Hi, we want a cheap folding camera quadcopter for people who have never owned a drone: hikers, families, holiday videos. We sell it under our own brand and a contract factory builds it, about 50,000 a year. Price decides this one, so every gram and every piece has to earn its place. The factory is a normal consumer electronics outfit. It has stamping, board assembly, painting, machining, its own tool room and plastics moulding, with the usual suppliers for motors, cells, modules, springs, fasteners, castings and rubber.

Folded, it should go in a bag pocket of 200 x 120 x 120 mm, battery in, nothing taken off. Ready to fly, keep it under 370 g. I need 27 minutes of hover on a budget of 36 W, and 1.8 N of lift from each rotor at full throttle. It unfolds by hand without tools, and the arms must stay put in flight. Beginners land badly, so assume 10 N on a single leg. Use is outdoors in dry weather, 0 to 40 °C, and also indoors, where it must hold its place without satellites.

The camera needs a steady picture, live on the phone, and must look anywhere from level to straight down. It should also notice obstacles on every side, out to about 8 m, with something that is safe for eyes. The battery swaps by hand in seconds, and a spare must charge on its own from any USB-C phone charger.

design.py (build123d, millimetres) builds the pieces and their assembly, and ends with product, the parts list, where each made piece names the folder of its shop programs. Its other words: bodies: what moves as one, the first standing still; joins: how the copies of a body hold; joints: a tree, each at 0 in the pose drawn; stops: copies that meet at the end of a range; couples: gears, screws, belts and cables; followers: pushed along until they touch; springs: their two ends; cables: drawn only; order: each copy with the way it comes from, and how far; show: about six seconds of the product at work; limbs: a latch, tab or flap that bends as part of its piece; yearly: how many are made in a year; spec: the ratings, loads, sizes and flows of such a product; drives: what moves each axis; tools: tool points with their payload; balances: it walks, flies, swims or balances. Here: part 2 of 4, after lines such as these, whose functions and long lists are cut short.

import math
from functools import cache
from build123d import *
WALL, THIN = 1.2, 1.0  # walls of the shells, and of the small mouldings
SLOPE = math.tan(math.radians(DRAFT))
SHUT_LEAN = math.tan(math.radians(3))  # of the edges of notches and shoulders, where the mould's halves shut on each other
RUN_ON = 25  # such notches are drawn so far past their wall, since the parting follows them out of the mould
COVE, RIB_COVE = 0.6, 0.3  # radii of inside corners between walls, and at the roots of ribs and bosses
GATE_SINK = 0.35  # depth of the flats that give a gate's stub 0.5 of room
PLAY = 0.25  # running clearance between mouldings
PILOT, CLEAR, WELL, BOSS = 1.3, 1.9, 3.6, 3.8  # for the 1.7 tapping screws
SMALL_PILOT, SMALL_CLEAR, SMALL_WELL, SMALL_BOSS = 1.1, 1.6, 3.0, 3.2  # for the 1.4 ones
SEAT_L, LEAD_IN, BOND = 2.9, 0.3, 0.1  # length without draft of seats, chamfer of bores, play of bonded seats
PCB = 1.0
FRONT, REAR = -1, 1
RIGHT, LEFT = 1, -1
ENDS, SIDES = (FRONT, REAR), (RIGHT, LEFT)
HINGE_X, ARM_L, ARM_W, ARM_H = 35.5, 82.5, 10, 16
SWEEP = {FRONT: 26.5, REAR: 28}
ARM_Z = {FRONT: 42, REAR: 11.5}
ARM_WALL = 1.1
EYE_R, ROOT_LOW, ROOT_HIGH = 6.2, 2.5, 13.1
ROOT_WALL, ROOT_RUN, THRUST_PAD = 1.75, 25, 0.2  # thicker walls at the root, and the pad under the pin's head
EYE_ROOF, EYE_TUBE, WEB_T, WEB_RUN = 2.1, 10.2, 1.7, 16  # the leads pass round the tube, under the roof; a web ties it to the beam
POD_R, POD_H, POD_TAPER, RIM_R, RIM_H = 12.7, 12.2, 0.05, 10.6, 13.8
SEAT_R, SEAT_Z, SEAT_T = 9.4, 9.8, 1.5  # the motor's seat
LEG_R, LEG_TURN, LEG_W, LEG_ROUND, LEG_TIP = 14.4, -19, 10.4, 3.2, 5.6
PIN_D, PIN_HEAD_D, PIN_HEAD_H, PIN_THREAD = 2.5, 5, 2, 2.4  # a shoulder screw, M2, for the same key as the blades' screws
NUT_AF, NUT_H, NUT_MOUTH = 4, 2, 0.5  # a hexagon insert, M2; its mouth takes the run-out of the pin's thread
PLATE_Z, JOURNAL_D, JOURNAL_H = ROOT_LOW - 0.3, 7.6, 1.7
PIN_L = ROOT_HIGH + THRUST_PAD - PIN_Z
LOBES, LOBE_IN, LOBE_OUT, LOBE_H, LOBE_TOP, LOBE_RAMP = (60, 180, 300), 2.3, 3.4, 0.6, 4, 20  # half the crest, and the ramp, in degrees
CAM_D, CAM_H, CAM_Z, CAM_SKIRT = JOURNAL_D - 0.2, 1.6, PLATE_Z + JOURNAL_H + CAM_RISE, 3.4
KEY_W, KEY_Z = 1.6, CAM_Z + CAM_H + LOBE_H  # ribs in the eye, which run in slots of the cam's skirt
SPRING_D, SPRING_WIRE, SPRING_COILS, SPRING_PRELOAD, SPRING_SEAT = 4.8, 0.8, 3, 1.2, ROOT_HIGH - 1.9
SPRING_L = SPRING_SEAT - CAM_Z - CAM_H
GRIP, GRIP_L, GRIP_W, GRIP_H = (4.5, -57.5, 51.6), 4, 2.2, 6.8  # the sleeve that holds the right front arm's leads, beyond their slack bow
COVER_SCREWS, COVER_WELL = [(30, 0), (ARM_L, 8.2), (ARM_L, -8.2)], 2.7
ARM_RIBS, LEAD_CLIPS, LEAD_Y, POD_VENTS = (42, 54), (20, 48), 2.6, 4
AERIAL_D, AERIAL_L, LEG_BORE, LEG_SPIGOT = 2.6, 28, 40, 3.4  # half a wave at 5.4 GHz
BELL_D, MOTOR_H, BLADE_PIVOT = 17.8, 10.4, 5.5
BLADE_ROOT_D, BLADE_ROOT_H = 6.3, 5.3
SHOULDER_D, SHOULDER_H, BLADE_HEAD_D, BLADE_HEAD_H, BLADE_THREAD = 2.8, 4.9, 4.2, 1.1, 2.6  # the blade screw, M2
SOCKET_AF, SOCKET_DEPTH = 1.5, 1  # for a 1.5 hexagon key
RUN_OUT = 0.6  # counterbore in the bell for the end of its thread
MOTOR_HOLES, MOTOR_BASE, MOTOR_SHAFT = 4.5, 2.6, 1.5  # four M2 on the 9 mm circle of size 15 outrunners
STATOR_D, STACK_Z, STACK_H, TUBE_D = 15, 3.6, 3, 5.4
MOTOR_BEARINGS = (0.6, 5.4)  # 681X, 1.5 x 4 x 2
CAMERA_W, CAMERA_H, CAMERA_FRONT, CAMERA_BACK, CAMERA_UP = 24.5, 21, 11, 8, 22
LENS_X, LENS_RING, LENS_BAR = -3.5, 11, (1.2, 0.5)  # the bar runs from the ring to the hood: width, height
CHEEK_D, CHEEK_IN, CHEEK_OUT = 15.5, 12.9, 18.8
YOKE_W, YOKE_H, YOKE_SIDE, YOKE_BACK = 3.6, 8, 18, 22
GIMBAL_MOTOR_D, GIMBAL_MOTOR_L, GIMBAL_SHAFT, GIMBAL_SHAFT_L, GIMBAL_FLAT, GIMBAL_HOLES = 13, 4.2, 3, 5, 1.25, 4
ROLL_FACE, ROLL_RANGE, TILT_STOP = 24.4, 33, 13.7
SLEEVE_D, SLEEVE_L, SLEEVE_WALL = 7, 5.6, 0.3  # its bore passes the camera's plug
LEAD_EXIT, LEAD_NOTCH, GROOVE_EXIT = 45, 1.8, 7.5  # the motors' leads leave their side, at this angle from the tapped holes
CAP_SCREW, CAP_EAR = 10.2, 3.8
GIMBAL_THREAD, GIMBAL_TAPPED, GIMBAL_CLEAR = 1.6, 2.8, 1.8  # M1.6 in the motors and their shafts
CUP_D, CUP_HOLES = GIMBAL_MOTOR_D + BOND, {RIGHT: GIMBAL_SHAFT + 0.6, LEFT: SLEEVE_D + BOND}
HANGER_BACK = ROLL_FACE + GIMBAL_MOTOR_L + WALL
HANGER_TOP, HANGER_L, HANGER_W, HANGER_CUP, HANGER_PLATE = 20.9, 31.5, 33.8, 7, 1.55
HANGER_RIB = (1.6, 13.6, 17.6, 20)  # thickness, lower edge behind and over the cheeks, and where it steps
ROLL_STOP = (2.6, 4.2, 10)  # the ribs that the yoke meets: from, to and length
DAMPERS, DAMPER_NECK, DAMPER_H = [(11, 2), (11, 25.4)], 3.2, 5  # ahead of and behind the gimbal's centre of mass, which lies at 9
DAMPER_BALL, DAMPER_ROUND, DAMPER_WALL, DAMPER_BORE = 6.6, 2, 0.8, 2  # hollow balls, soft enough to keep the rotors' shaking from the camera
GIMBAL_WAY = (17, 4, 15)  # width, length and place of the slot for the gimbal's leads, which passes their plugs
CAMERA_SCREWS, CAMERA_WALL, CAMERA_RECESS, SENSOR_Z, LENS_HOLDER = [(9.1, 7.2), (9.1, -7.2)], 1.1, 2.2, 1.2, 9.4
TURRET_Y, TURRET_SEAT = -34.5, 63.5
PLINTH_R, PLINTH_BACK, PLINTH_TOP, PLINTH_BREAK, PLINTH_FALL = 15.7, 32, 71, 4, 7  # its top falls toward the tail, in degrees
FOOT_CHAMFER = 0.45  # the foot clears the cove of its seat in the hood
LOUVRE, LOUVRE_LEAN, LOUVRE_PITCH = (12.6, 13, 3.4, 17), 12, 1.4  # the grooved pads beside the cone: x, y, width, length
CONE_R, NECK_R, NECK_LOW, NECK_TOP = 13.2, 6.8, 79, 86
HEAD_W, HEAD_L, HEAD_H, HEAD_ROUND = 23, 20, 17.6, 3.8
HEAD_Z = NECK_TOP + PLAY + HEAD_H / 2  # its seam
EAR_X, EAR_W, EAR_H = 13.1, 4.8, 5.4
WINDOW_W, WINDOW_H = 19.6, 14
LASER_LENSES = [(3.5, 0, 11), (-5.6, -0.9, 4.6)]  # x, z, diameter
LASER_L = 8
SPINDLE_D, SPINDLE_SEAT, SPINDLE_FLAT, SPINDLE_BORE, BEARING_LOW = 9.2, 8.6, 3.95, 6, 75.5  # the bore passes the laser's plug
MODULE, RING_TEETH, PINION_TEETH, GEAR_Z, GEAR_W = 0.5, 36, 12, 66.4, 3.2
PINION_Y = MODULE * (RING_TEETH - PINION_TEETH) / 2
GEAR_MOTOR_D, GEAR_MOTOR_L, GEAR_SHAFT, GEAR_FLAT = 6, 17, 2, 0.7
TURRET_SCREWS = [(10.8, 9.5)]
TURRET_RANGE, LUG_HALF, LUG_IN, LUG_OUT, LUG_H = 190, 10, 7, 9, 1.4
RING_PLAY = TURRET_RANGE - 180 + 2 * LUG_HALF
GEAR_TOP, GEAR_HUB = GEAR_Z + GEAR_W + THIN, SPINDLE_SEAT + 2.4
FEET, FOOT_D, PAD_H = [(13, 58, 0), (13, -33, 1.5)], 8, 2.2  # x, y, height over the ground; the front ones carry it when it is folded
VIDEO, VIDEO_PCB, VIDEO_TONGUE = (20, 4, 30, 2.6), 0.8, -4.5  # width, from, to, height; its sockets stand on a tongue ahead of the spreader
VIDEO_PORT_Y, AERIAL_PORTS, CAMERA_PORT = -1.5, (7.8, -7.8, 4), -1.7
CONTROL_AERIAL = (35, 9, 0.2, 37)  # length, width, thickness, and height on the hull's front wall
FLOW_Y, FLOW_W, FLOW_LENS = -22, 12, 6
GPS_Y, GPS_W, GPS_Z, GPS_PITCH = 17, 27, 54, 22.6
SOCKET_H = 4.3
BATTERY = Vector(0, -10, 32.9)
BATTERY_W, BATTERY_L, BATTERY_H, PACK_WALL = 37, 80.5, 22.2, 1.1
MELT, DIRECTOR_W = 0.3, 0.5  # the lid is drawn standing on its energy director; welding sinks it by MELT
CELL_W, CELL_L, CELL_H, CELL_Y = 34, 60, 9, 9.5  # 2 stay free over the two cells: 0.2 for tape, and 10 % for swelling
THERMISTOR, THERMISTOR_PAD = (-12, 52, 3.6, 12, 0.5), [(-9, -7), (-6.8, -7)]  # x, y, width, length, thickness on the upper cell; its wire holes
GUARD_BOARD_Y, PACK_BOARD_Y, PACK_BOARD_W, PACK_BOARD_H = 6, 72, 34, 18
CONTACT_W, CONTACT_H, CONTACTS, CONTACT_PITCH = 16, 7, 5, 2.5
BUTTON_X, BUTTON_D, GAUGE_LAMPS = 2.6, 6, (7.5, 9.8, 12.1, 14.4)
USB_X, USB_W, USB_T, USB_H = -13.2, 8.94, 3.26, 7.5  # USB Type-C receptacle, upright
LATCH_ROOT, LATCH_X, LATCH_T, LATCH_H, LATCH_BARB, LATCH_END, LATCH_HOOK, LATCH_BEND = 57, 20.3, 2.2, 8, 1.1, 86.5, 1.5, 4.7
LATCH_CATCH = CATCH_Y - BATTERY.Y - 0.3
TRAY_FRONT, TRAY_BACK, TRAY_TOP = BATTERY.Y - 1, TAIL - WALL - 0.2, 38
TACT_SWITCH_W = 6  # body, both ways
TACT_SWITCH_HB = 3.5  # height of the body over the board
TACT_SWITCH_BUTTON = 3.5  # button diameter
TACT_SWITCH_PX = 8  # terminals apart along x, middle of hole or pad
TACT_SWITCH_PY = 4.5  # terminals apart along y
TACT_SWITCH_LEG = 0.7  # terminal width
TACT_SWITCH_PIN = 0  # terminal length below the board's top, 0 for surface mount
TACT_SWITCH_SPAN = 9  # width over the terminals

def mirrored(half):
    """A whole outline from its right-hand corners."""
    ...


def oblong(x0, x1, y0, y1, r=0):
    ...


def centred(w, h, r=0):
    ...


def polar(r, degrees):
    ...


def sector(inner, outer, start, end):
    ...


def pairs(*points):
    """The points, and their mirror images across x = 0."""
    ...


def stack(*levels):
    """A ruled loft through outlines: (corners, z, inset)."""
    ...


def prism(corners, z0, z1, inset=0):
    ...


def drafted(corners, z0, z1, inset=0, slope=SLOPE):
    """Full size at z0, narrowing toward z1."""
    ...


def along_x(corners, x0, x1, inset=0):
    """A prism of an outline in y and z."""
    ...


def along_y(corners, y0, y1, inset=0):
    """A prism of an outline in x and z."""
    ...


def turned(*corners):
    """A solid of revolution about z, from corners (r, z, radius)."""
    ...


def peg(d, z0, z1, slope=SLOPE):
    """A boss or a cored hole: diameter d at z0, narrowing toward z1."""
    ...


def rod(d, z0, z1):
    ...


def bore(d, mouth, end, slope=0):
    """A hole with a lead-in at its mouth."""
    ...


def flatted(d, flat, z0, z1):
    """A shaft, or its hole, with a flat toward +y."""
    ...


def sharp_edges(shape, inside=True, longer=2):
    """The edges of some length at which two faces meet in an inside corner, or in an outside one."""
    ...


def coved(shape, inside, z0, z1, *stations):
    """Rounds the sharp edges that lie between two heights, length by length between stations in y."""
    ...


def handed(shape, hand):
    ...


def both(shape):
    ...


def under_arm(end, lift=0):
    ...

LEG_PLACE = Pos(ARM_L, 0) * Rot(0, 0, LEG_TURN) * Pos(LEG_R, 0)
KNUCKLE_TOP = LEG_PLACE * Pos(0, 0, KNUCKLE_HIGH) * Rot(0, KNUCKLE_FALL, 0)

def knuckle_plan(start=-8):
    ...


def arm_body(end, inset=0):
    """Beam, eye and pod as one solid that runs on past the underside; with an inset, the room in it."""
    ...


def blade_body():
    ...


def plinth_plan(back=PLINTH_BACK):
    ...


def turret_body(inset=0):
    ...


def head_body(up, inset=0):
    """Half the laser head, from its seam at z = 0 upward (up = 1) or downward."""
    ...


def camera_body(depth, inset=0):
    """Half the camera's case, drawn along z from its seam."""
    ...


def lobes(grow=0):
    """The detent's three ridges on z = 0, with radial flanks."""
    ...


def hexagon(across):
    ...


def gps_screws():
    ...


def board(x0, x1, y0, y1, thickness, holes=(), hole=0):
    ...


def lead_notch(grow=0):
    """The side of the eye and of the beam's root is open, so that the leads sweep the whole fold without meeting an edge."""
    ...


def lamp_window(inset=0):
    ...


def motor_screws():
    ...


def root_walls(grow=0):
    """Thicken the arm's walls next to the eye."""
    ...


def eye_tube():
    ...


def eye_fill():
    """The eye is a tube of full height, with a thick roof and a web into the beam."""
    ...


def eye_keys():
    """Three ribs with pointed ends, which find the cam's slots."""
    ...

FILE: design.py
@cache
def arm(end):
    ceiling = SEAT_Z - SEAT_T
    with BuildPart() as room:
        add(arm_body(end, ARM_WALL))
        add([*root_walls(), *eye_fill()], mode=Mode.SUBTRACT)
        with Locations(*COVER_SCREWS):
            add(peg(BOSS - 0.1, ARM_H, COVER_WELL), mode=Mode.SUBTRACT)
        with Locations(*((x, 0) for x in ARM_RIBS)):
            add(drafted(centred(THIN, ARM_W), ARM_H, 10), mode=Mode.SUBTRACT)
    with BuildPart() as piece:
        add(arm_body(end))
        add(room.part, mode=Mode.SUBTRACT)
        add(under_arm(end), mode=Mode.SUBTRACT)
        add(lead_notch() - eye_tube(), mode=Mode.SUBTRACT)
        add(bore(JOURNAL_D + 0.15, ROOT_LOW, SPRING_SEAT, 0.009), mode=Mode.SUBTRACT)  # for journal, cam and spring
        add(eye_keys())
        add(Rot(0, 0, SWEEP[end]) * Pos(-2.2, -5.7) * peg(2.3, ROOT_LOW, ROOT_HIGH - EYE_ROOF - 1), mode=Mode.SUBTRACT)  # cores out the heel
        add(rod(PIN_HEAD_D - 0.1, ROOT_HIGH - 0.5, ROOT_HIGH + THRUST_PAD) & prism(oblong(-PIN_HEAD_D, -1, -PIN_HEAD_D, PIN_HEAD_D), 0, ARM_H))
        add(bore(PIN_D + 0.1, ROOT_HIGH + THRUST_PAD, SPRING_SEAT), mode=Mode.SUBTRACT)
        for x, y in COVER_SCREWS:
            add(Pos(x, y) * peg(PILOT + 0.05, COVER_WELL, COVER_WELL + 4.8, 0.01), mode=Mode.SUBTRACT)
        with BuildSketch(Plane(origin=(ARM_L, 0, SEAT_Z))):  # for the motor's screws, shaft and leads
            Circle(2)
            with Locations(*motor_screws()):
                Circle(1.1)
            with Locations((-7.2, 0)):
                SlotOverall(4.6, 2.6, rotation=90)
        extrude(amount=ceiling - SEAT_Z, mode=Mode.SUBTRACT)
        if end == FRONT:
            add(LEG_PLACE * lamp_window(), mode=Mode.SUBTRACT)
    return piece.part


def make_right_front_arm():
    return handed(arm(FRONT), 1)


def make_left_front_arm():
    return handed(arm(FRONT), -1)


def make_right_rear_arm():
    return handed(arm(REAR), -1)


def make_left_rear_arm():
    return handed(arm(REAR), 1)


@cache
def arm_cover(end):
    gap = ARM_WALL + 0.12
    with BuildPart() as cover:
        add(prism(oblong(EYE_R + 0.4, ARM_L - 6, gap - ARM_W / 2, ARM_W / 2 - gap), -1, 6))
        add(Pos(ARM_L, 0) * rod(2 * (POD_R - gap - 0.15), -1, 6))
        add(root_walls(0.12), mode=Mode.SUBTRACT)
        if end == FRONT:
            add(LEG_PLACE * prism(centred(LEG_W + 0.4, LEG_W + 0.4, LEG_ROUND), -1, 6), mode=Mode.SUBTRACT)
        add(under_arm(end, ARM_WALL) - under_arm(end), mode=Mode.INTERSECT)
        with Locations(*((x, way * (LEAD_Y - 1.25)) for x in LEAD_CLIPS for way in SIDES)):  # clip the leads to the arm's wall
            add(drafted(centred(3, 1.3), 0.5, 9.4))
        with Locations(*COVER_SCREWS):  # sunk seats for the screws
            add(peg(WELL + 1.8, 0.5, COVER_WELL))
            add(peg(WELL, 0, COVER_WELL - ARM_WALL), mode=Mode.SUBTRACT)
            add(rod(CLEAR, 0, COVER_WELL), mode=Mode.SUBTRACT)
        with BuildSketch():  # air for the motor
            with Locations((ARM_L - 1, 0)), GridLocations(3, 1, POD_VENTS, 1):
                SlotOverall(8, 1.5, rotation=90)
        extrude(amount=ARM_WALL, mode=Mode.SUBTRACT)
    return cover.part


def make_leg():
    top, tip, gap = centred(LEG_W, LEG_W, LEG_ROUND), centred(LEG_TIP, LEG_TIP, 2.5), ARM_WALL + BOND
    with BuildPart() as leg:
        add(stack((top, 0, 0), (tip, -ARM_Z[FRONT], 0)))
        fillet(leg.edges().group_by(Axis.Z)[0], 1.8)
        add(drafted(knuckle_plan(0.4 - LEG_W / 2 - gap / 2), 0, LEG_SPIGOT, gap))  # bonded in the knuckle
        add(drafted(knuckle_plan(), LEG_SPIGOT, ARM_WALL, gap + THIN), mode=Mode.SUBTRACT)
        add(stack((centred(5.7, 5.7, 2), ARM_WALL, 0), (centred(AERIAL_D + 0.5, AERIAL_D + 0.5, 1.3), -LEG_BORE, 0)), mode=Mode.SUBTRACT)
    return leg.part


def make_right_front_cover():
    return handed(arm_cover(FRONT), 1)


def make_left_front_cover():
    return handed(arm_cover(FRONT), -1)


def make_rear_arm_cover():
    return handed(arm_cover(REAR), 1)


LENS_TOP = LEG_PLACE.inverse() * KNUCKLE_TOP


def make_lamp_lens():
    with BuildPart() as lens:
        add(lamp_window(0.06) & LENS_TOP * prism(centred(20, 20), -ARM_WALL - THIN, -0.1))
        add(prism(oblong(-1.7, 2.2, -3.75, 3.75 - GATE_SINK, 0.5), 0, 14) & LENS_TOP * prism(centred(20, 20), -ARM_WALL - THIN, -ARM_WALL))  # flange, shorter at the gate
        for k in range(4):  # flutes
            add(LENS_TOP * Pos(1.2 * k - 0.8, 0, 0.3) * (Plane.XZ * rod(1.1, -2.4, 2.4)), mode=Mode.SUBTRACT)
    return lens.part


def make_hinge_cam():
    with BuildPart() as cam:
        with BuildSketch():
            Circle(CAM_D / 2)
            Circle(PIN_D / 2 + 0.1, mode=Mode.SUBTRACT)
        extrude(amount=CAM_H)
        with BuildSketch(Plane.XY.offset(CAM_H)):  # the skirt holds the spring, and is slotted for the eye's ribs
            Circle(CAM_D / 2)
            Circle(SPRING_D / 2 + 0.15, mode=Mode.SUBTRACT)
            with PolarLocations(CAM_D / 2, len(LOBES), LOBES[0]):
                Rectangle(4, KEY_W + 0.15, mode=Mode.SUBTRACT)
        extrude(amount=CAM_SKIRT, taper=0.5)
        flat = drafted(oblong(CAM_D / 2 - GATE_SINK, CAM_D, -CAM_D, CAM_D), 0, CAM_H + CAM_SKIRT, 0, -0.009)  # for the gate
        add([*lobes(0.5), flat], mode=Mode.SUBTRACT)
    return cam.part


def make_hinge_spring():
    with BuildPart() as spring:
        with BuildSketch():
            Circle(SPRING_D / 2)
            Circle(SPRING_D / 2 - SPRING_WIRE, mode=Mode.SUBTRACT)
        extrude(amount=SPRING_L)
    return spring.part


def pin_profile(thread):
    top = PIN_L + PIN_HEAD_H
    return [(0, -PIN_THREAD), (thread / 2 - 0.2, -PIN_THREAD), (thread / 2, 0.2 - PIN_THREAD), (thread / 2, 0), (PIN_D / 2, 0), (PIN_D / 2, PIN_L),
            (PIN_HEAD_D / 2, PIN_L), (PIN_HEAD_D / 2, top - LEAD_IN), (PIN_HEAD_D / 2 - LEAD_IN, top), (0, top)]


def make_hinge_pin():
    with BuildPart() as pin:
        add(turned(*pin_profile(2)))
        with BuildSketch(Plane.XY.offset(PIN_L + PIN_HEAD_H)):
            RegularPolygon(SOCKET_AF / 2, 6, major_radius=False)
        extrude(amount=-SOCKET_DEPTH, mode=Mode.SUBTRACT)
    return pin.part


@cache
def blade():
    with BuildPart() as piece:
        add(turned((0, 0), (BLADE_ROOT_D / 2 - 0.1, 0), (BLADE_ROOT_D / 2, 3), (BLADE_ROOT_D / 2 - 0.05, BLADE_ROOT_H, 0.4), (0, BLADE_ROOT_H)))
        add(blade_body())
        add(rod(SHOULDER_D + 0.2, 0, BLADE_ROOT_H), mode=Mode.SUBTRACT)
        add(rod(BLADE_HEAD_D + 0.2, SHOULDER_H - 0.15, BLADE_ROOT_H), mode=Mode.SUBTRACT)
    return piece.part


def make_blade_a():
    return handed(blade(), 1)


def make_blade_b():
    return handed(blade(), -1)


def blade_screw_profile(thread):
    top = SHOULDER_H + BLADE_HEAD_H
    return [(0, -BLADE_THREAD), (thread / 2 - 0.2, -BLADE_THREAD), (thread / 2, 0.2 - BLADE_THREAD), (thread / 2, 0), (SHOULDER_D / 2, 0), (SHOULDER_D / 2, SHOULDER_H),
            (BLADE_HEAD_D / 2, SHOULDER_H), (BLADE_HEAD_D / 2, top - 0.3), (BLADE_HEAD_D / 2 - 0.3, top), (0, top)]


def make_blade_screw():
    with BuildPart() as screw:
        add(turned(*blade_screw_profile(2)))
        with BuildSketch(Plane.XY.offset(SHOULDER_H + BLADE_HEAD_H)):
            RegularPolygon(SOCKET_AF / 2, 6, major_radius=False)
        extrude(amount=-SOCKET_DEPTH, mode=Mode.SUBTRACT)
    return screw.part


# ---------------------------------------------------------------- gimbal
def lead_exit(z0, z1):
    """A notch for a gimbal motor's lead, open to the mouth of its cup."""
    return Rot(0, 0, LEAD_EXIT) * drafted(oblong(GIMBAL_MOTOR_D / 2 - 0.6, CHEEK_D / 2 + 0.7, -LEAD_NOTCH / 2, LEAD_NOTCH / 2), z0, z1, slope=-SLOPE)


def hanger_holes():
    """For the dampers and the leads."""
    low, top = HANGER_TOP - HANGER_PLATE - 0.1, HANGER_TOP + 1
    holes = [Pos(x, 0, HANGER_BACK - y) * (Plane.XZ * rod(DAMPER_NECK, -low, -top)) for x, y in pairs(*DAMPERS)]
    return [*holes, Pos(0, 0, HANGER_BACK - GIMBAL_WAY[2]) * along_y(centred(*GIMBAL_WAY[:2], 1), low, top)]


def make_gimbal_hanger():  # back face on z = 0, z toward the nose, y up
    low, side, (thick, drop, rise, step) = HANGER_TOP - HANGER_PLATE, HANGER_W / 2, HANGER_RIB
    rib, (near, far, reach), roll = side - thick, ROLL_STOP, math.radians(ROLL_RANGE)
    stop = (YOKE_H / 2 + far * math.sin(roll)) / math.cos(roll)
    with BuildPart() as hanger:
        add(drafted(mirrored([(rib - 0.3, low, 0), (rib - 0.3, drop, 0), (side, drop, 0), (side, HANGER_TOP + 1, 0)]), 0, HANGER_L, 0, 0.009))
        add(along_x([(drop - 1, step - 1), (rise, step + 1), (rise + 0.2, HANGER_L + 1), (drop - 1, HANGER_L + 1)], -HANGER_W, HANGER_W), mode=Mode.SUBTRACT)
        add(prism(oblong(-HANGER_W, HANGER_W, HANGER_TOP, HANGER_TOP + 2), 0, HANGER_L), mode=Mode.SUBTRACT)
        add(prism(mirrored([(5.5, -1.6, 0), (rib + 0.5, drop + 0.7, 0), (rib + 0.5, low + 0.5, 0)]), 0, WALL))
        add(both(drafted(oblong(near, far, 6, low + 0.6), reach, 0, 0, -SLOPE) - along_x([(5, HANGER_CUP - 0.2), (stop, HANGER_CUP - 0.2), (stop, reach + 1), (5, reach + 1)], 0, side)))  # ribs, with the roll's stops
        add(both(drafted([(6.6, -2.6), (side - 0.3, drop + 0.3), (rib + 0.1, drop + 1.4), (4.9, -1.5)], 0, HANGER_CUP - 0.2)))
        add(peg(CHEEK_D + 0.4, 0, HANGER_CUP))
        corners = sharp_edges(hanger.part).filter_by(lambda edge: abs(edge.bounding_box().min.Z - WALL) < 0.01)
        fillet(corners - corners.filter_by(lambda edge: 1 < abs(edge.center().X) < near and edge.center().Y < stop), COVE)  # but under the stops
        add([bore(GIMBAL_MOTOR_D + 0.3, HANGER_CUP, WALL, SLOPE), lead_exit(WALL + 0.5, HANGER_CUP + 1), *hanger_holes()], mode=Mode.SUBTRACT)
        with BuildSketch():
            with Locations(*pairs((GIMBAL_HOLES, 0))):
                Circle(GIMBAL_CLEAR / 2)
        extrude(amount=WALL, mode=Mode.SUBTRACT)
    return hanger.part


def yoke_plan(start=0):
    inner, back = YOKE_SIDE - YOKE_W, YOKE_BACK - YOKE_W
    return [(YOKE_SIDE, start), (YOKE_SIDE, YOKE_BACK, 8), (-YOKE_SIDE, YOKE_BACK, 8), (-YOKE_SIDE, start),
            (-inner, start), (-inner, back, 8 - YOKE_W), (inner, back, 8 - YOKE_W), (inner, start)]


def yoke_groove(grow=0):
    """For the leads, open underneath."""
    return drafted(yoke_plan(4.2), -CHEEK_D / 2 - 1, YOKE_H / 2 - THIN + grow, 0.95 - grow) - drafted(centred(9 + 2 * grow, 60), 5, -10, -grow * 2)


CUP_FLOOR = CHEEK_IN + THIN
CAP_PEG = 2.4  # the caps' pegs clock the tilt motor by its tapped holes, and keep the sleeve in
SLEEVE_X = CHEEK_OUT - CAP_PEG - SLEEVE_WALL - 0.1


def roll_seat():
    """For the roll motor's shaft, with its flat, and the screw in its end."""
    end = GIMBAL_SHAFT_L - ROLL_FACE
    return Plane.XZ * (flatted(GIMBAL_SHAFT + 0.1, GIMBAL_FLAT + 0.05, end, 0.6 - ROLL_FACE) + rod(GIMBAL_CLEAR, YOKE_W - YOKE_BACK + 0.06, end))


def cup(side):
    """For the tilt motor on the right and the pivot sleeve on the left, for their leads, and for the cap's screw."""
    room = bore(CUP_D, CHEEK_OUT, CUP_FLOOR) + lead_exit(YOKE_SIDE - 1.3, CHEEK_OUT).mirror(Plane.XZ)
    if side == LEFT:
        room -= rod(SLEEVE_D + 2.4, CUP_FLOOR, SLEEVE_X)
    room += rod(CUP_HOLES[side], CHEEK_IN - 0.2, CHEEK_OUT)
    holes = [Plane.YZ * room, Plane.YZ * (Pos(CAP_SCREW, 0) * rod(SMALL_PILOT, YOKE_SIDE - YOKE_W, CHEEK_OUT))]
    return holes if side == RIGHT else [hole.mirror(Plane.YZ) for hole in holes]


def make_gimbal_yoke():
    inner, back = YOKE_SIDE - YOKE_W, YOKE_BACK - YOKE_W
    with BuildPart() as yoke:
        add(stack((yoke_plan(), -YOKE_H / 2, 0.06), (yoke_plan(), 0, 0), (yoke_plan(), YOKE_H / 2, 0.06)))
        add(both(Plane.YZ * turned((0, CHEEK_IN - 0.2), (CHEEK_D / 2, CHEEK_IN, 0.4), (CHEEK_D / 2, CHEEK_OUT), (0, CHEEK_OUT))))
        add(Plane.XZ * rod(6.4, 1 - YOKE_BACK, 0.6 - ROLL_FACE))
        add(both(prism(oblong(2.2, 4.2, TILT_STOP, YOKE_BACK - 2, 0.5), -1.5, 1.5)))  # the camera's corners meet these before its lead winds up
        add(yoke_groove(), mode=Mode.SUBTRACT)
        add(both(Plane.YZ * (Pos(CAP_SCREW, 0) * rod(SMALL_BOSS, inner + 0.5, CHEEK_OUT))))  # for the caps' screws
        add(both(prism(oblong(inner + 0.5, YOKE_SIDE - 0.5, CAP_SCREW - SMALL_BOSS / 2 + 0.02, CAP_SCREW + SMALL_BOSS / 2 - 0.02), 0, YOKE_H / 2 - 0.5)))
        add([*cup(RIGHT), *cup(LEFT), roll_seat()], mode=Mode.SUBTRACT)
        add(both(prism(oblong(GROOVE_EXIT - 1.3, GROOVE_EXIT + 1.3, back - 1, back + 1.4), -YOKE_H, -1.8)), mode=Mode.SUBTRACT)  # the leads are laid in from below
    return yoke.part


def make_cheek_cap():
    r, spigot = CHEEK_D / 2, CUP_D / 2 - 0.03
    with BuildPart() as cap:
        add(turned((0, 0.5), (2.2, 0.5), (2.2, 0), (spigot - 1.1, 0), (spigot - 1.1, -0.7), (spigot, -0.7), (spigot, 0), (r, 0),
                   (r - 0.03, 1.1, 0.3), (3.4, 1.2), (3.2, 1.8, 0.3), (0, 1.8)))
        add(prism([(-CAP_EAR / 2, r - 1), (CAP_EAR / 2, r - 1), (CAP_EAR / 2, CAP_SCREW + CAP_EAR / 2, 1.8), (-CAP_EAR / 2, CAP_SCREW + CAP_EAR / 2, 1.8)], 0, THIN))
        add(Pos(0, CAP_SCREW) * rod(SMALL_CLEAR, 0, THIN), mode=Mode.SUBTRACT)
        with Locations((0, GIMBAL_HOLES), (0, -GIMBAL_HOLES)):
            add(turned((0, 0.3), (0.6, 0.3), (0.6, 0.2 - CAP_PEG), (0.4, -CAP_PEG), (0, -CAP_PEG)))
    return cap.part


def camera_bosses(depth, top):
    """What both halves share: screw bosses, and the seats of the tilt shaft and the pivot sleeve."""
    (x, y), r = CAMERA_SCREWS[0], (SMALL_BOSS + top) / 2
    corner = drafted([(x - r, y - r, r), (CAMERA_W / 2 - 0.7, y - r, 0), (CAMERA_W / 2 - 0.7, CAMERA_H / 2 - 0.7, 1.5), (x - r, CAMERA_H / 2 - 0.7, 0)], depth, 0)
    return [corner, corner.mirror(Plane.XZ),
            drafted(oblong(CUP_FLOOR - GIMBAL_SHAFT_L, CAMERA_W / 2 - 0.7, -2.7, 2.7), depth, 0),
            drafted(oblong(0.7 - CAMERA_W / 2, 1.9 - CAMERA_W / 2, -SLEEVE_D / 2 - 1.4, SLEEVE_D / 2 + 1.4), depth, 0)]


def camera_bores(way):
    shaft = Plane.YZ * flatted(GIMBAL_SHAFT + BOND, GIMBAL_FLAT + BOND / 2 if way > 0 else 2, 5, CAMERA_W)
    return [shaft, Plane.YZ * rod(SLEEVE_D + 0.2, -9, -CAMERA_W)]


def camera_room(depth, top):
    with BuildPart() as room:
        add(drafted(centred(CAMERA_W, CAMERA_H, 2.2), -1, depth - CAMERA_WALL, CAMERA_WALL))
        add(camera_bosses(depth - 0.5, top), mode=Mode.SUBTRACT)
        fillet(room.faces().sort_by(Axis.Z)[-1].edges(), CAMERA_WALL / 2)
    return room.part


def make_camera_front():  # seam on z = 0, looking along +z
    face = CAMERA_FRONT - CAMERA_RECESS
    with BuildPart() as front:
        add(camera_body(CAMERA_FRONT))
        add(camera_room(face, 0.1), mode=Mode.SUBTRACT)
        add(drafted(centred(CAMERA_W, CAMERA_H, 2.6), CAMERA_FRONT, face, 1.4, 0.4), mode=Mode.SUBTRACT)  # lens hood
        add(drafted(oblong(LENS_X, CAMERA_W / 2 - 1, -LENS_BAR[0] / 2, LENS_BAR[0] / 2), face - 0.2, face + LENS_BAR[1], slope=0.2))
        with Locations((LENS_X, 0)):
            add(peg(LENS_RING, face - 0.2, face + 0.9, 0.4))
            add(rod(7.6, 0, CAMERA_FRONT), mode=Mode.SUBTRACT)
        with Locations(*((LENS_X, way * (LENS_HOLDER / 2 + 0.7)) for way in SIDES)):  # key the lens holder and seat its board
            add(drafted(centred(5, 1.3), face - 0.5, SENSOR_Z + PCB))
        add(camera_bores(1), mode=Mode.SUBTRACT)
        with Locations(*CAMERA_SCREWS):
            add(rod(SMALL_PILOT, 0, 6), mode=Mode.SUBTRACT)
    return front.part


def make_camera_back():  # seam on z = 0, back toward +z
    with BuildPart() as back:
        add(camera_body(CAMERA_BACK))
        add(camera_room(CAMERA_BACK, 2), mode=Mode.SUBTRACT)
        with Locations((LENS_X, 5.5), (LENS_X, -5.5)):  # press on the sensor's board
            add(peg(2, CAMERA_BACK - 0.5, -SENSOR_Z))
        add(camera_bores(-1), mode=Mode.SUBTRACT)
        with Locations(*CAMERA_SCREWS):
            add(peg(SMALL_WELL + 0.2, CAMERA_BACK, 1.5), mode=Mode.SUBTRACT)
            add(rod(SMALL_CLEAR, 0, 2), mode=Mode.SUBTRACT)
    return back.part


# ---------------------------------------------------------------- turret
TURRET_FLOOR = TURRET_SEAT + WALL


def louvre():
    """The right-hand pad on the plinth, leaning outward, with its two grooves."""
    x, y, w, long = LOUVRE
    face = Pos(x, PLINTH_BREAK, PLINTH_TOP + 0.6) * Rot(-PLINTH_FALL, 0, 0) * Rot(0, LOUVRE_LEAN, 0)
    with BuildPart() as pad:
        add(Pos(x, y) * drafted(centred(w, long, 1.2), PLINTH_TOP - 4, PLINTH_TOP + 2))
        add(face * prism(centred(12, 60), -1.2, 0), mode=Mode.INTERSECT)
        for way in SIDES:
            groove = Pos(x + way * LOUVRE_PITCH / 2, y) * drafted(centred(0.7, long - 6, 0.3), PLINTH_TOP + 1, PLINTH_TOP - 3)
            add(groove & face * prism(centred(12, 60), -0.35, 3), mode=Mode.SUBTRACT)
    return pad.part


def make_turret_base():
    with BuildPart() as room:
        add(coved(turret_body(WALL), False, TURRET_FLOOR, PLINTH_TOP - WALL, 2 * PLINTH_BREAK, PLINTH_BACK + 1))
        add(peg(GEAR_HUB + 2.2, NECK_TOP, BEARING_LOW), mode=Mode.SUBTRACT)
        fillet(sharp_edges(room.part, False).sort_by(Axis.Z)[-1], COVE)
        stop = 90 - LUG_HALF - RING_PLAY  # the ribs that the stop ring's tab meets
        add(both(drafted(sector(LUG_IN, CONE_R, stop - 12, stop), NECK_LOW, GEAR_TOP + LUG_H + 0.3, -0.07)), mode=Mode.SUBTRACT)
        add(both(drafted(sector(LUG_IN - 1, LUG_IN + 1, stop - 11, stop - 1), NECK_LOW, BEARING_LOW + 0.1)), mode=Mode.SUBTRACT)
        with Locations(*pairs(*TURRET_SCREWS)):
            add(peg(BOSS + 0.1, PLINTH_TOP + 2, TURRET_FLOOR), mode=Mode.SUBTRACT)
    with BuildPart() as base:
        add([turret_body(), *both(louvre())])
        chamfer(base.edges().group_by(Axis.Z)[0], FOOT_CHAMFER)
        add(room.part, mode=Mode.SUBTRACT)
        add(bore(SPINDLE_D + PLAY, NECK_TOP, BEARING_LOW, 0.01), mode=Mode.SUBTRACT)
        with Locations(*pairs(*TURRET_SCREWS)):
            add(rod(PILOT, TURRET_FLOOR, TURRET_FLOOR + 4.3), mode=Mode.SUBTRACT)
    return base.part


def make_turret_floor():
    with BuildPart() as floor:
        add(prism(plinth_plan(), 0, WALL, WALL + 0.12))
        split(bisect_by=Plane.XZ.offset(GATE_SINK - floor.part.bounding_box().max.Y))  # a flat for the gate, at the tail
        with Locations((0, PINION_Y)):
            add(peg(GEAR_MOTOR_D + 2.5, 0.5, -6))
            add(rod(GEAR_MOTOR_D + 2.5, 0.5, WALL + THIN))
            add([rod(GEAR_MOTOR_D + BOND, WALL - SEAT_L, WALL), bore(GEAR_MOTOR_D + 0.3, -6, WALL - SEAT_L, SLOPE)], mode=Mode.SUBTRACT)
            add(rod(GEAR_SHAFT + 0.8, 0, 3), mode=Mode.SUBTRACT)
        with BuildSketch():
            with Locations(*pairs(*TURRET_SCREWS)):
                Circle(CLEAR / 2)
            with Locations((0, -1.8)):
                Circle(SPINDLE_BORE / 2)  # passes the laser's plug
        extrude(amount=WALL, mode=Mode.SUBTRACT)
    return floor.part


def toothed(teeth, inner, outer, backlash, turn):
    """An involute outline at 20 degrees between two radii, with a tooth at turn."""
    pitch = MODULE * teeth / 2
    base = pitch * math.cos(math.radians(20))
    involute = lambda r: math.degrees(math.tan(a := math.acos(min(base / r, 1))) - a)
    half = lambda r: 90 / teeth - math.degrees(backlash / 2 / pitch) + involute(pitch) - involute(r)
    start = max(inner, base)
    radii = [inner] * (inner < base) + [start + (outer - start) * k / 3 for k in range(4)]
    edges = []
    for k in range(teeth):
        at = turn + 360 * k / teeth
        up, down = ([polar(r, at + way * half(r)) for r in radii[::-way]] for way in (-1, 1))
        edges += [Edge.make_spline(up), Edge.make_line(up[-1], down[0]), Edge.make_spline(down), Edge.make_line(down[-1], polar(inner, at + 360 / teeth - half(inner)))]
    return Face(Wire(edges))


def make_ring_gear():
    pitch, hub = MODULE * RING_TEETH / 2, BEARING_LOW - 0.2 - GEAR_Z
    with BuildPart() as gear:
        add(peg(2 * pitch + 3.5, 0, GEAR_W + THIN))
        add(peg(GEAR_HUB, GEAR_W + 0.5, hub))
        add(prism(sector(LUG_IN, LUG_OUT, 270 - LUG_HALF, 270 + LUG_HALF), GEAR_W + 0.5, GEAR_W + THIN + LUG_H))
        extrude(toothed(RING_TEETH, pitch - 0.55 * MODULE, pitch + 1.25 * MODULE, -0.05, 90), GEAR_W, dir=(0, 0, 1), mode=Mode.SUBTRACT)
        add(flatted(SPINDLE_SEAT + BOND, SPINDLE_FLAT + BOND / 2, 0, hub), mode=Mode.SUBTRACT)
    return gear.part


def make_stop_ring():
    with BuildPart() as ring:
        with BuildSketch():
            Circle(GEAR_HUB / 2 + 0.15 + THIN)
            Circle(GEAR_HUB / 2 + 0.15, mode=Mode.SUBTRACT)
        extrude(amount=BEARING_LOW - GEAR_TOP - 0.3, taper=0.5)
        add(prism(sector(GEAR_HUB / 2 + 0.6, LUG_OUT, 90 - LUG_HALF, 90 + LUG_HALF), 0, 2 * LUG_H + 0.1))
    return ring.part


def make_pinion():  # keyed by the flat, and captive under the ring gear
    pitch = MODULE * PINION_TEETH / 2
    with BuildPart() as pinion:
        extrude(toothed(PINION_TEETH, pitch - 1.25 * MODULE, pitch + MODULE, 0.05, 90), GEAR_W - 0.4, dir=(0, 0, 1))
        add(flatted(GEAR_SHAFT - 0.02, GEAR_FLAT, 0, GEAR_W), mode=Mode.SUBTRACT)
    return pinion.part


def window_opening(up, grow=0):
    half, top = WINDOW_W / 2 - 0.1 + grow, WINDOW_H / 2 + grow
    return along_y(mirrored([(half + SHUT_LEAN * (top + 1), -up, 0), (half, up * top, 2.4)]), -HEAD_L / 2 - RUN_ON, 3 - HEAD_L / 2)


LASER_FRONT = 2 * THIN - HEAD_L / 2 + 0.1

def head_half(up):
    with BuildPart() as half:
        add(head_body(up))
        add(head_body(up, THIN), mode=Mode.SUBTRACT)
        add(window_opening(up), mode=Mode.SUBTRACT)
        add(both(drafted(oblong(5, 6.1, LASER_FRONT + LASER_L - 0.05, HEAD_L / 2 - 0.6), up * (HEAD_H / 2 - 0.5), up * 3)))  # ribs behind the laser
        fillet([edge for edge in sharp_edges(half.part) if edge.bounding_box().max.Y > HEAD_L / 2 - 2 * THIN], THIN / 2)
    return half.part


def make_head_top():
    with BuildPart() as top:
        add(head_half(1))
        with Locations(*pairs((EAR_X, 0))):
            add(peg(SMALL_WELL, EAR_H + 0.1, 2), mode=Mode.SUBTRACT)
            add(rod(SMALL_CLEAR, 0, 3), mode=Mode.SUBTRACT)
        add(prism(centred(8.6, 0.9, 0.4), HEAD_H / 2 - 0.25, HEAD_H), mode=Mode.SUBTRACT)  # groove in the lid
    return top.part


def make_head_bottom():
    under, seat, tip = -HEAD_H / 2, BEARING_LOW - 0.2 - HEAD_Z, GEAR_Z + GEAR_W - HEAD_Z
    with BuildPart() as bottom:
        add(head_half(-1))
        add(peg(SPINDLE_D, under + 0.5, seat, 0.01))  # hollow spindle
        add(rod(SPINDLE_D + 3, under + 0.5, under - PLAY))  # rides on the neck
        add(flatted(SPINDLE_SEAT, SPINDLE_FLAT, seat - SEAT_L, seat))
        add(peg(SPINDLE_SEAT - 0.1, seat - SEAT_L, tip) - drafted(oblong(-SPINDLE_D, SPINDLE_D, SPINDLE_FLAT, SPINDLE_D), seat - SEAT_L, tip, slope=-SLOPE))
        add(peg(SPINDLE_BORE + 0.35, under + THIN, tip, 0.01), mode=Mode.SUBTRACT)
        with Locations(*pairs((EAR_X, 0))):
            add(peg(SMALL_PILOT + 0.05, 0, THIN - EAR_H, 0.01), mode=Mode.SUBTRACT)
    return bottom.part


def make_head_window():  # back on z = 0, looking along +z
    side, rim = WINDOW_W / 2 + 0.5, WINDOW_H / 2 + 0.6
    with BuildPart() as window:
        add(prism(centred(2 * side, 2 * rim, 2.9), 0, THIN) & prism(oblong(-2 * side, 2 * side, -2 * rim, rim - GATE_SINK), 0, THIN))  # flange, with a flat for the gate
        add(prism(centred(WINDOW_W - 0.2, WINDOW_H - 0.2, 2.4), THIN, THIN + 0.4))
        for x, y, d in LASER_LENSES:
            add(Pos(x, y) * rod(d + 0.1, 0, 2), mode=Mode.SUBTRACT)
    return window.part


# ---------------------------------------------------------------- battery
def pack_body(up, inset=0):
    plan, top = oblong(-BATTERY_W / 2, BATTERY_W / 2, 0, BATTERY_L, 1.6), BATTERY_H / 2 - inset
    return stack((plan, -up * inset, inset), (plan, up * (top - 0.8 + inset * 0.4), inset + 0.12), (plan, up * top, 0.9 + inset * 0.6))


def pack_openings(up, grow=0):
    notch = lambda half, top, r: mirrored([(half + SHUT_LEAN * (top + 1), -up, 0), (half, up * top, r)])
    contact, port = notch(CONTACT_W / 2 + 0.15, CONTACT_H / 2 + 0.15, 0), notch(USB_T / 2 + 0.15, USB_W / 2 + 0.2, 1.4)
    rounds = [(BUTTON_X, BUTTON_D + 0.5), *((x, 1.2) for x in GAUGE_LAMPS)]
    return [along_y(contact, -RUN_ON, 2, -grow), Pos(USB_X, BATTERY_L) * along_y(port, -2, RUN_ON, -grow),
            *(Pos(x, BATTERY_L) * (Plane.XZ * rod(d + 2 * grow, -RUN_ON, 2)) for x, d in rounds)]


def pack_half(up):
    with BuildPart() as half:
        add(pack_body(up))
        add(pack_body(up, PACK_WALL), mode=Mode.SUBTRACT)
        add(pack_openings(up), mode=Mode.SUBTRACT)
        for at in (GUARD_BOARD_Y, PACK_BOARD_Y):  # slots and seats for the boards
            for y in (at - 0.05 - WALL, at + PCB + 0.05):
                add(both(drafted(oblong(PACK_BOARD_W / 2 - 1, BATTERY_W / 2 - 0.6, y, y + WALL), up * (BATTERY_H / 2 - 0.9), up * 3)))
            add(both(drafted(oblong(9, 9 + WALL, at - 1.4, at + 2.4), up * (BATTERY_H / 2 - 0.5), up * (PACK_BOARD_H / 2 + 0.02))))
    return half.part


def make_battery_base():
    side, out, catch = BATTERY_W / 2 - 0.6, LATCH_X + LATCH_T, LATCH_CATCH
    latch = [(side, LATCH_ROOT - 3), (out, LATCH_ROOT - 1, 1), (out, catch - 3.5), (out + LATCH_BARB, catch - 0.5), (out + LATCH_BARB, catch), (out, catch),
             (out, LATCH_END - 2.6), (out + LATCH_HOOK, LATCH_END - 1.8, 0.4), (out + LATCH_HOOK, LATCH_END, 0.5), (LATCH_X, LATCH_END, 0.5), (LATCH_X, LATCH_ROOT + 1, 0.6), (side, LATCH_ROOT + 1)]
    with BuildPart() as base:
        add(pack_half(-1))
        add(both(drafted(latch, 0, -LATCH_H, 0, 0.009)))
    return base.part


def make_battery_lid():
    with BuildPart() as lid:
        add(pack_half(1))
        rim = oblong(-BATTERY_W / 2, BATTERY_W / 2, 0, BATTERY_L, 1.6)
        ridge = [stack((rim, 0, PACK_WALL / 2 + way * DIRECTOR_W / 2), (rim, -MELT - 0.04, PACK_WALL / 2 + way * 0.04)) for way in (-1, 1)]
        add((ridge[0] - ridge[1]).cut(*pack_openings(1)))  # the energy director, all round but for the openings
        for y in (3.3, BATTERY_L - 4):  # tongues that locate it for welding
            add(both(drafted(oblong(BATTERY_W / 2 - 2.35, BATTERY_W / 2 - 0.6, y - 1.2, y + 1.2), BATTERY_H / 2 - 0.9, 0)))
            add(both(prism(oblong(BATTERY_W / 2 - 2.2, BATTERY_W / 2 - PACK_WALL - 0.1, y - 1, y + 1), 0, -1.5)))
    return lid.part


def make_power_button():  # the switch's plunger ends on z = 0; the flange keeps it in the case
    with BuildPart() as button:
        add(turned((1.71, 0), (1.71, -0.9), (4, -0.9), (4, 0.8), (BUTTON_D / 2, 0.8), (BUTTON_D / 2 - 0.05, 2.6, 0.5), (0, 2.6), (0, 0)))
    return button.part


# ---------------------------------------------------------------- bought parts, to their catalogue sizes
def pan_screw(d, length, head, high, point):
    with BuildPart() as screw:
        add(turned((0, -length), (d * (0.1 if point > d / 2 else 0.38), -length), (d / 2, point - length), (d / 2, 0), (head / 2, 0), (head / 2, high * 0.5), (head * 0.33, high), (0, high)))
        with BuildSketch(Plane.XY.offset(high)):
            Rectangle(head * 0.55, head * 0.13)
            Rectangle(head * 0.13, head * 0.55)
        extrude(amount=-high * 0.55, mode=Mode.SUBTRACT)
    return screw.part


def make_short_screw():
    return pan_screw(1.7, 5, 3.2, 1.4, 1.36)


def make_long_screw():
    return pan_screw(1.7, 6, 3.2, 1.4, 1.36)


def make_small_screw():
    return pan_screw(1.4, 4, 2.7, 1.15, 1.12)


def make_case_screw():
    return pan_screw(1.4, 5, 2.7, 1.15, 1.12)


def make_motor_screw():
    return pan_screw(2, 4, 4, 1.6, 0.24)


def make_gimbal_screw():
    return pan_screw(GIMBAL_THREAD, 3, 3.2, 1.3, 0.19)


def make_hinge_nut():
    with BuildPart() as nut:
        add(prism(hexagon(NUT_AF), 0, NUT_H))
        add(turned((1, 0), (NUT_AF / 2, 0), (NUT_AF / 2 + 0.45, 0.26), (NUT_AF / 2 + 0.45, NUT_H - 0.26), (NUT_AF / 2, NUT_H), (1, NUT_H)), mode=Mode.INTERSECT)
        add(rod(2.05, NUT_H - NUT_MOUTH, NUT_H), mode=Mode.SUBTRACT)
    return nut.part


def make_motor_base():
    with BuildPart() as base:
        with BuildSketch():
            Circle(8)
            with PolarLocations(8, 4):
                Circle(2.6, mode=Mode.SUBTRACT)
            with Locations(*motor_screws()):
                Circle(1, mode=Mode.SUBTRACT)
        extrude(amount=MOTOR_BASE)
        add(rod(TUBE_D, 0, MOTOR_BEARINGS[1] + 2))
        add([rod(3.2, 0, MOTOR_H), rod(4, 0, MOTOR_BEARINGS[0] + 2), rod(4, MOTOR_BEARINGS[1], MOTOR_H)], mode=Mode.SUBTRACT)
    return base.part


def make_motor_stator():
    with BuildPart() as stator:
        with BuildSketch(Plane.XY.offset(STACK_Z)):
            Circle(STATOR_D / 2)
            Circle(STATOR_D / 2 - 0.6, mode=Mode.SUBTRACT)
            with PolarLocations(STATOR_D / 2, 9, 20):
                Rectangle(2, 1.1, mode=Mode.SUBTRACT)
            with PolarLocations(5.1, 9):
                Rectangle(4, 1.2)
            Circle(3.5)
            Circle(TUBE_D / 2, mode=Mode.SUBTRACT)
        extrude(amount=STACK_H)
    return stator.part


def make_motor_winding():
    with BuildPart() as winding:
        add(turned((3.1, STACK_Z - 0.45), (4.3, STACK_Z - 0.45), (4.3, STACK_Z - 0.1), (3.1, STACK_Z - 0.1)))  # the links between the coils
        with Locations((0, 0, STACK_Z + STACK_H / 2)), PolarLocations(0, 9):
            add(along_x(centred(2.5, STACK_H + 1.5, 0.8), 3.7, 6.7))
        with BuildSketch(Plane.XY.offset(STACK_Z)):
            with PolarLocations(5.1, 9):
                Rectangle(4, 1.2)
        extrude(amount=STACK_H, mode=Mode.SUBTRACT)
    return winding.part


def make_motor_bearing():
    with BuildPart() as bearing:
        add(turned((0.78, 0), (1.1, 0), (1.1, 0.15), (1.7, 0.15), (1.7, 0), (2, 0), (2, 2), (1.7, 2), (1.7, 1.85), (1.1, 1.85), (1.1, 2), (0.78, 2)))
    return bearing.part


def make_motor_bell():
    r, lid, shaft = BELL_D / 2, MOTOR_H - MOTOR_BASE, MOTOR_SHAFT / 2
    with BuildPart() as bell:
        add(turned((0, -0.6), (shaft, -0.6), (shaft, 0.2), (1.5, 0.2), (1.5, 0.5), (shaft, 0.5), (shaft, lid - 0.3), (1.1, lid - 0.3), (1.1, lid), (r - 0.5, lid), (r - 0.5, MOTOR_BASE + 0.4), (r, MOTOR_BASE + 0.4),
                   (r, MOTOR_H - 0.9), (r - 0.9, MOTOR_H), (1.7, MOTOR_H), (1.7, MOTOR_H + 4, 0.4), (0, MOTOR_H + 4)))  # with the shaft and its clip
        with BuildSketch(Plane.XY.offset(MOTOR_H)):  # air windows
            Circle(r - 1.5)
            Circle(2.9, mode=Mode.SUBTRACT)
            Rectangle(BELL_D, 4.4, mode=Mode.SUBTRACT)
            Rectangle(1.2, BELL_D, mode=Mode.SUBTRACT)
            with Locations(*pairs((BLADE_PIVOT, 0))):
                Circle(1)
        extrude(amount=-MOTOR_BASE, mode=Mode.SUBTRACT)
        with Locations(*pairs((BLADE_PIVOT, 0))):
            add(rod(2.15, MOTOR_H - RUN_OUT, MOTOR_H), mode=Mode.SUBTRACT)
    return bell.part


def make_motor_magnets():
    with BuildPart() as magnets:
        with BuildSketch(Plane.XY.offset(STACK_Z - 0.3)):
            Circle(BELL_D / 2 - 0.5)
            Circle(STATOR_D / 2 + 0.2, mode=Mode.SUBTRACT)
            with PolarLocations(STATOR_D / 2 + 0.2, 12):
                Rectangle(1, 0.5, mode=Mode.SUBTRACT)
        extrude(amount=STACK_H + 0.6)
    return magnets.part


def make_gimbal_motor():  # its face on z = 0
    r, inside = GIMBAL_MOTOR_D / 2, GIMBAL_SHAFT / 2 + 0.05
    with BuildPart() as case:
        add(turned((inside, 0), (r - 0.3, 0), (r, -0.3), (r, -GIMBAL_MOTOR_L), (0, -GIMBAL_MOTOR_L), (0, -3.5), (inside, -3.5)))
        with Locations(*pairs((GIMBAL_HOLES, 0))):
            add(rod(GIMBAL_THREAD, -GIMBAL_MOTOR_L, GIMBAL_TAPPED - GIMBAL_MOTOR_L), mode=Mode.SUBTRACT)
    return case.part


def make_gimbal_shaft():
    with BuildPart() as shaft:
        add(rod(GIMBAL_SHAFT, -3.4, 0.4))
        add(flatted(GIMBAL_SHAFT, GIMBAL_FLAT, 0.4, GIMBAL_SHAFT_L))
        chamfer(shaft.edges().group_by(Axis.Z)[-1], 0.2)
        add(rod(GIMBAL_THREAD, GIMBAL_SHAFT_L - GIMBAL_TAPPED, GIMBAL_SHAFT_L), mode=Mode.SUBTRACT)
    return shaft.part


def make_lead_sleeve():  # flattened round the leads
    with BuildPart() as sleeve:
        with BuildSketch(Plane.YZ):
            SlotOverall(GRIP_H, GRIP_W, rotation=90)
            RectangleRounded(GRIP_W - 0.9, GRIP_H - 0.9, 0.6, mode=Mode.SUBTRACT)
        extrude(amount=GRIP_L / 2, both=True)
    return sleeve.part


def make_pivot_sleeve():
    with BuildPart() as sleeve:
        r, inside = SLEEVE_D / 2, SLEEVE_D / 2 - SLEEVE_WALL
        add(turned((inside, -SLEEVE_L), (r, -SLEEVE_L), (r, 0), (r + 1.2, 0), (r + 1.2, SLEEVE_WALL), (inside, SLEEVE_WALL)))
    return sleeve.part


def make_damper():
    neck, low, high, ball, hole = DAMPER_NECK / 2, -DAMPER_H, WALL, DAMPER_BALL / 2, DAMPER_BORE / 2
    room, floor, roof, corner = ball - DAMPER_WALL, low + 0.05 + DAMPER_WALL, -DAMPER_WALL, DAMPER_ROUND - DAMPER_WALL
    with BuildPart() as damper:
        add(turned((hole, low - 2.3), (2.2, low - 2.3), (2.6, low - 1.45), (neck, low - 1.45), (neck, low + 0.05), (ball, low + 0.05, DAMPER_ROUND), (ball, 0, DAMPER_ROUND),
                   (neck, 0), (neck, high), (2.6, high), (2.2, high + 0.9), (hole, high + 0.9)))
        add(turned((0, floor), (room, floor, corner), (room, roof, corner), (0, roof)), mode=Mode.SUBTRACT)
    return damper.part


def make_camera_module():
    with BuildPart() as module:
        add(prism(centred(13, 15, 1), SENSOR_Z, SENSOR_Z + PCB))
        add(Pos(3, 0) * prism(centred(3, 3), SENSOR_Z - 0.9, SENSOR_Z))  # the gyro
        add(prism(centred(LENS_HOLDER, LENS_HOLDER, 1), SENSOR_Z + PCB, 5))
        add(rod(8.6, 5, CAMERA_FRONT - CAMERA_RECESS - CAMERA_WALL))
        add(rod(7.4, 5, CAMERA_FRONT - CAMERA_RECESS + 0.3))
        add(rod(4.4, CAMERA_FRONT - CAMERA_RECESS - 1, CAMERA_FRONT), mode=Mode.SUBTRACT)
    return module.part


def make_camera_lens():
    with BuildPart() as lens:
        add(turned((0, 0), (2.2, 0), (2.2, 0.7), (0, 1.3)))
    return lens.part


def make_gear_motor():  # its face on z = 0
    with BuildPart() as case:
        add(turned((1.05, 0), (GEAR_MOTOR_D / 2, 0), (GEAR_MOTOR_D / 2, -GEAR_MOTOR_L, 0.4), (0, -GEAR_MOTOR_L), (0, -3), (1.05, -3)))
    return case.part


def make_gear_shaft():
    with BuildPart() as shaft:
        add(rod(GEAR_SHAFT, -2.9, GEAR_Z - TURRET_FLOOR))
        add(flatted(GEAR_SHAFT, GEAR_FLAT, GEAR_Z - TURRET_FLOOR, GEAR_Z + GEAR_W - 0.5 - TURRET_FLOOR))
        chamfer(shaft.edges().group_by(Axis.Z)[-1], LEAD_IN)
    return shaft.part


def make_laser_module():  # its face on z = 0, looking along +z
    with BuildPart() as module:
        add(prism(centred(19.4, 13, 2), -LASER_L + PCB, 0))
        add(prism(centred(20, 13.6, 2), -LASER_L, -LASER_L + PCB))
    return module.part


def laser_lens(d):
    with BuildPart() as lens:
        add(turned((0, 0), (d / 2, 0), (d / 2, 1.2), (d / 2 - 0.6, 1.6, 1), (0, 1.7)))
    return lens.part


def make_receiving_lens():
    return laser_lens(LASER_LENSES[0][2])


def make_sending_lens():
    return laser_lens(LASER_LENSES[1][2])


def make_satellite_module():
    with BuildPart() as module:
        add(board(-GPS_W / 2, GPS_W / 2, -GPS_W / 2, GPS_W / 2, PCB, [(x, y - GPS_Y) for x, y in gps_screws()], SMALL_CLEAR))
        add(prism(centred(16, 14, 1), -2, 0))  # shield over the receiver and the compass
    return module.part


def make_satellite_patch():
    with BuildPart() as patch:
        add(prism(centred(18, 18, 2), 0, 4))
        add(rod(2.5, 4, 4.3))
    return patch.part


def make_video_module():  # the top of its shield on z = 0
    half, front, back, face = VIDEO[0] / 2, *VIDEO[1:3], VIDEO_PCB - VIDEO[3]
    with BuildPart() as module:
        add(prism(oblong(-half, half, VIDEO_TONGUE, back, 1), -VIDEO[3], face))
        add(prism(oblong(0.4 - half, half - 0.4, front, back - 0.4, 0.6), face, 0))
        with Locations(*((x, VIDEO_PORT_Y, face) for x in AERIAL_PORTS)):  # U.FL sockets
            add([prism(centred(2.6, 2.6), 0, 0.35), rod(2, 0, 1.25)])
        with Locations((CAMERA_PORT, VIDEO_PORT_Y, face)):  # the camera's socket
            add(prism(centred(6.4, 3), 0, 0.9))
            add([prism(centred(5, 1.6), 0.2, 0.9), prism(oblong(1.6, 2.5, 0, 1.1), 0.2, 0.9)], mode=Mode.SUBTRACT)
    return module.part


def make_aerial_plug():  # U.FL
    with BuildPart() as plug_body:
        add([rod(2.7, 0.35, 2), prism(oblong(-0.7, 0.7, -3, 0), 0.8, 2)])
        add(rod(1.96, 0, 1.25), mode=Mode.SUBTRACT)
    return plug_body.part


def make_camera_plug():
    with BuildPart() as plug_body:
        add([prism(centred(5.04, 1.64), 0.2, 0.9), prism(oblong(1.7, 2.4, 0, 1.05), 0.2, 0.9), prism(centred(5.2, 2.8), 0.9, 1.9)])
    return plug_body.part


def make_control_aerial():
    with BuildPart() as aerial:
        add(prism(centred(*CONTROL_AERIAL[:2], 0.5), 0, CONTROL_AERIAL[2]))
    return aerial.part


def make_cell_thermistor():
    with BuildPart() as sensor:
        add(prism(centred(*THERMISTOR[2:4], 1), 0, THERMISTOR[4]))
    return sensor.part


def make_flow_camera():
    with BuildPart() as module:
        add(prism(centred(FLOW_W, FLOW_W, 0.5), 0, 3.5))
        add(turned((0, -0.7), (1.5, -0.7), (2, -1), (FLOW_LENS / 2, -1), (FLOW_LENS / 2, 0), (0, 0)))
    return module.part


def make_aerial():
    with BuildPart() as aerial:
        r = AERIAL_D / 2  # whip downward, with a plastic tip that centres it; the cable comes through the sleeve
        add(turned((0, 0), (r, 0), (r, 2), (0.6, 2.5), (0.6, AERIAL_L / 2 - 1), (r, AERIAL_L / 2), (r, AERIAL_L), (0, AERIAL_L)))
    return aerial.part


def make_foot_pad():
    with BuildPart() as pad:
        add(turned((0, -PAD_H), (FOOT_D / 2 - 0.5, -PAD_H, 0.7), (FOOT_D / 2, 0), (0, 0)))
    return pad.part


def socket(ways):  # JST SH, 1.0 pitch, top entry
    with BuildPart() as housing:
        add(prism(centred(ways + 2, 2.9), 0, SOCKET_H))
        add([prism(centred(ways + 1, 2), 1, SOCKET_H), prism(oblong(-0.4, 0.4, 0, 1.25), 1, SOCKET_H)], mode=Mode.SUBTRACT)
    return housing.part


def plug(ways, ears=0.5):
    with BuildPart() as housing:
        add([prism(centred(ways + 1.04, 2.04), 1, SOCKET_H), prism(oblong(-0.35, 0.35, 0, 1.2), 1, SOCKET_H)])
        add(prism(centred(ways + 1.04 + 2 * ears, 2.4), SOCKET_H, SOCKET_H + 1.6))
    return housing.part


def make_signal_socket():
    return socket(6)


def make_lamp_socket():
    return socket(2)


def make_gimbal_socket():
    return socket(7)


def make_gimbal_plug():
    return plug(7)


def make_turret_socket():
    return socket(5)


def make_turret_plug():
    return plug(5)


def make_flow_socket():
    return socket(3)


def make_flow_plug():
    return plug(3)


def make_laser_socket():
    return socket(4)


def make_laser_plug():  # without ears: 5.6 across its corners
    return plug(4, 0)


def make_signal_plug():
    return plug(6)


def make_lamp_plug():
    return plug(2)


def contact_blades(thick, high, long):
    return [Pos(CONTACT_PITCH * (k - CONTACTS // 2), 0) * along_y(centred(thick, high), -0.5, long) for k in range(CONTACTS)]


def make_battery_plug():  # from the battery's face
    wall = TRAY_FRONT - BATTERY.Y
    with BuildPart() as plug_body:
        add(along_y(centred(CONTACT_W, CONTACT_H), wall - 4.5, -0.1))
        add([along_y(centred(CONTACT_W + 3, CONTACT_H + 1), *ends) for ends in ((wall - 2.4, wall - 1.45), (wall + 0.1, -0.1))])
        add(contact_blades(0.6, 4, 4.5))
    return plug_body.part


def make_battery_socket():
    with BuildPart() as socket_body:
        add(along_y(centred(CONTACT_W, CONTACT_H), 0, GUARD_BOARD_Y))
        add(contact_blades(0.7, 4.4, 5), mode=Mode.SUBTRACT)
    return socket_body.part


def make_charge_socket():  # USB Type-C: mouth 8.34 x 2.56, 6.2 deep, tongue 6.69 x 0.7
    with BuildPart() as socket_body:
        add(prism(centred(USB_T, USB_W, 1.5), 0, USB_H))
        add(prism(centred(2.56, 8.34, 1.2), USB_H - 6.2, USB_H), mode=Mode.SUBTRACT)
        add(prism(centred(0.7, 6.69), 1, USB_H - 1.75))
    return socket_body.part


def make_cell():
    with BuildPart() as cell:
        add(along_y(centred(CELL_W, CELL_H, 2), 0, CELL_L))
    return cell.part


def make_tact_switch_body():
    side, pin = TACT_SWITCH_W / 2, TACT_SWITCH_PX / 2
    leg = [(side - 0.3, 1), (side - 0.3, 1.3), (side + 0.7, 1.3), (side + 0.7, 0.3), (TACT_SWITCH_SPAN / 2, 0.3), (TACT_SWITCH_SPAN / 2, 0), (side + 0.4, 0), (side + 0.4, 1)]
    if TACT_SWITCH_PIN:  # kinked, so that it holds in the board until it is soldered
        leg = [(side - 0.3, 1), (side - 0.3, 1.3), (pin + 0.15, 1.3), (pin + 0.15, 0), (TACT_SWITCH_SPAN / 2, -1), (pin + 0.15, -2), (pin + 0.1, -TACT_SWITCH_PIN),
               (pin - 0.1, -TACT_SWITCH_PIN), (pin - 0.15, -2), (TACT_SWITCH_SPAN / 2 - 0.3, -1), (pin - 0.15, 0), (pin - 0.15, 1)]
    with BuildPart() as body:
        with Locations((0, 0, (TACT_SWITCH_HB - 0.4) / 2)):
            Box(TACT_SWITCH_W, TACT_SWITCH_W, TACT_SWITCH_HB - 0.4)
        with Locations((0, 0, TACT_SWITCH_HB - 0.2)):
            Box(TACT_SWITCH_W - 0.3, TACT_SWITCH_W - 0.3, 0.4)  # the steel cover
        with Locations(*[(s * 0.38 * TACT_SWITCH_W, t * 0.38 * TACT_SWITCH_W, TACT_SWITCH_HB + 0.1) for s in (-1, 1) for t in (-1, 1)]):
            Cylinder(0.07 * TACT_SWITCH_W, 0.2)  # the pegs that rivet it on
        with Locations((0, 0, TACT_SWITCH_HB)):
            Cylinder(TACT_SWITCH_BUTTON / 2 + 0.1, 2.6, mode=Mode.SUBTRACT)
        for y in (-TACT_SWITCH_PY / 2, TACT_SWITCH_PY / 2):
            with BuildSketch(Plane.XZ.offset(y)):
                with BuildLine():
                    Polyline(*leg, close=True)
                make_face()
                mirror(about=Plane.YZ)
            extrude(amount=TACT_SWITCH_LEG / 2, both=True)
    return body.part
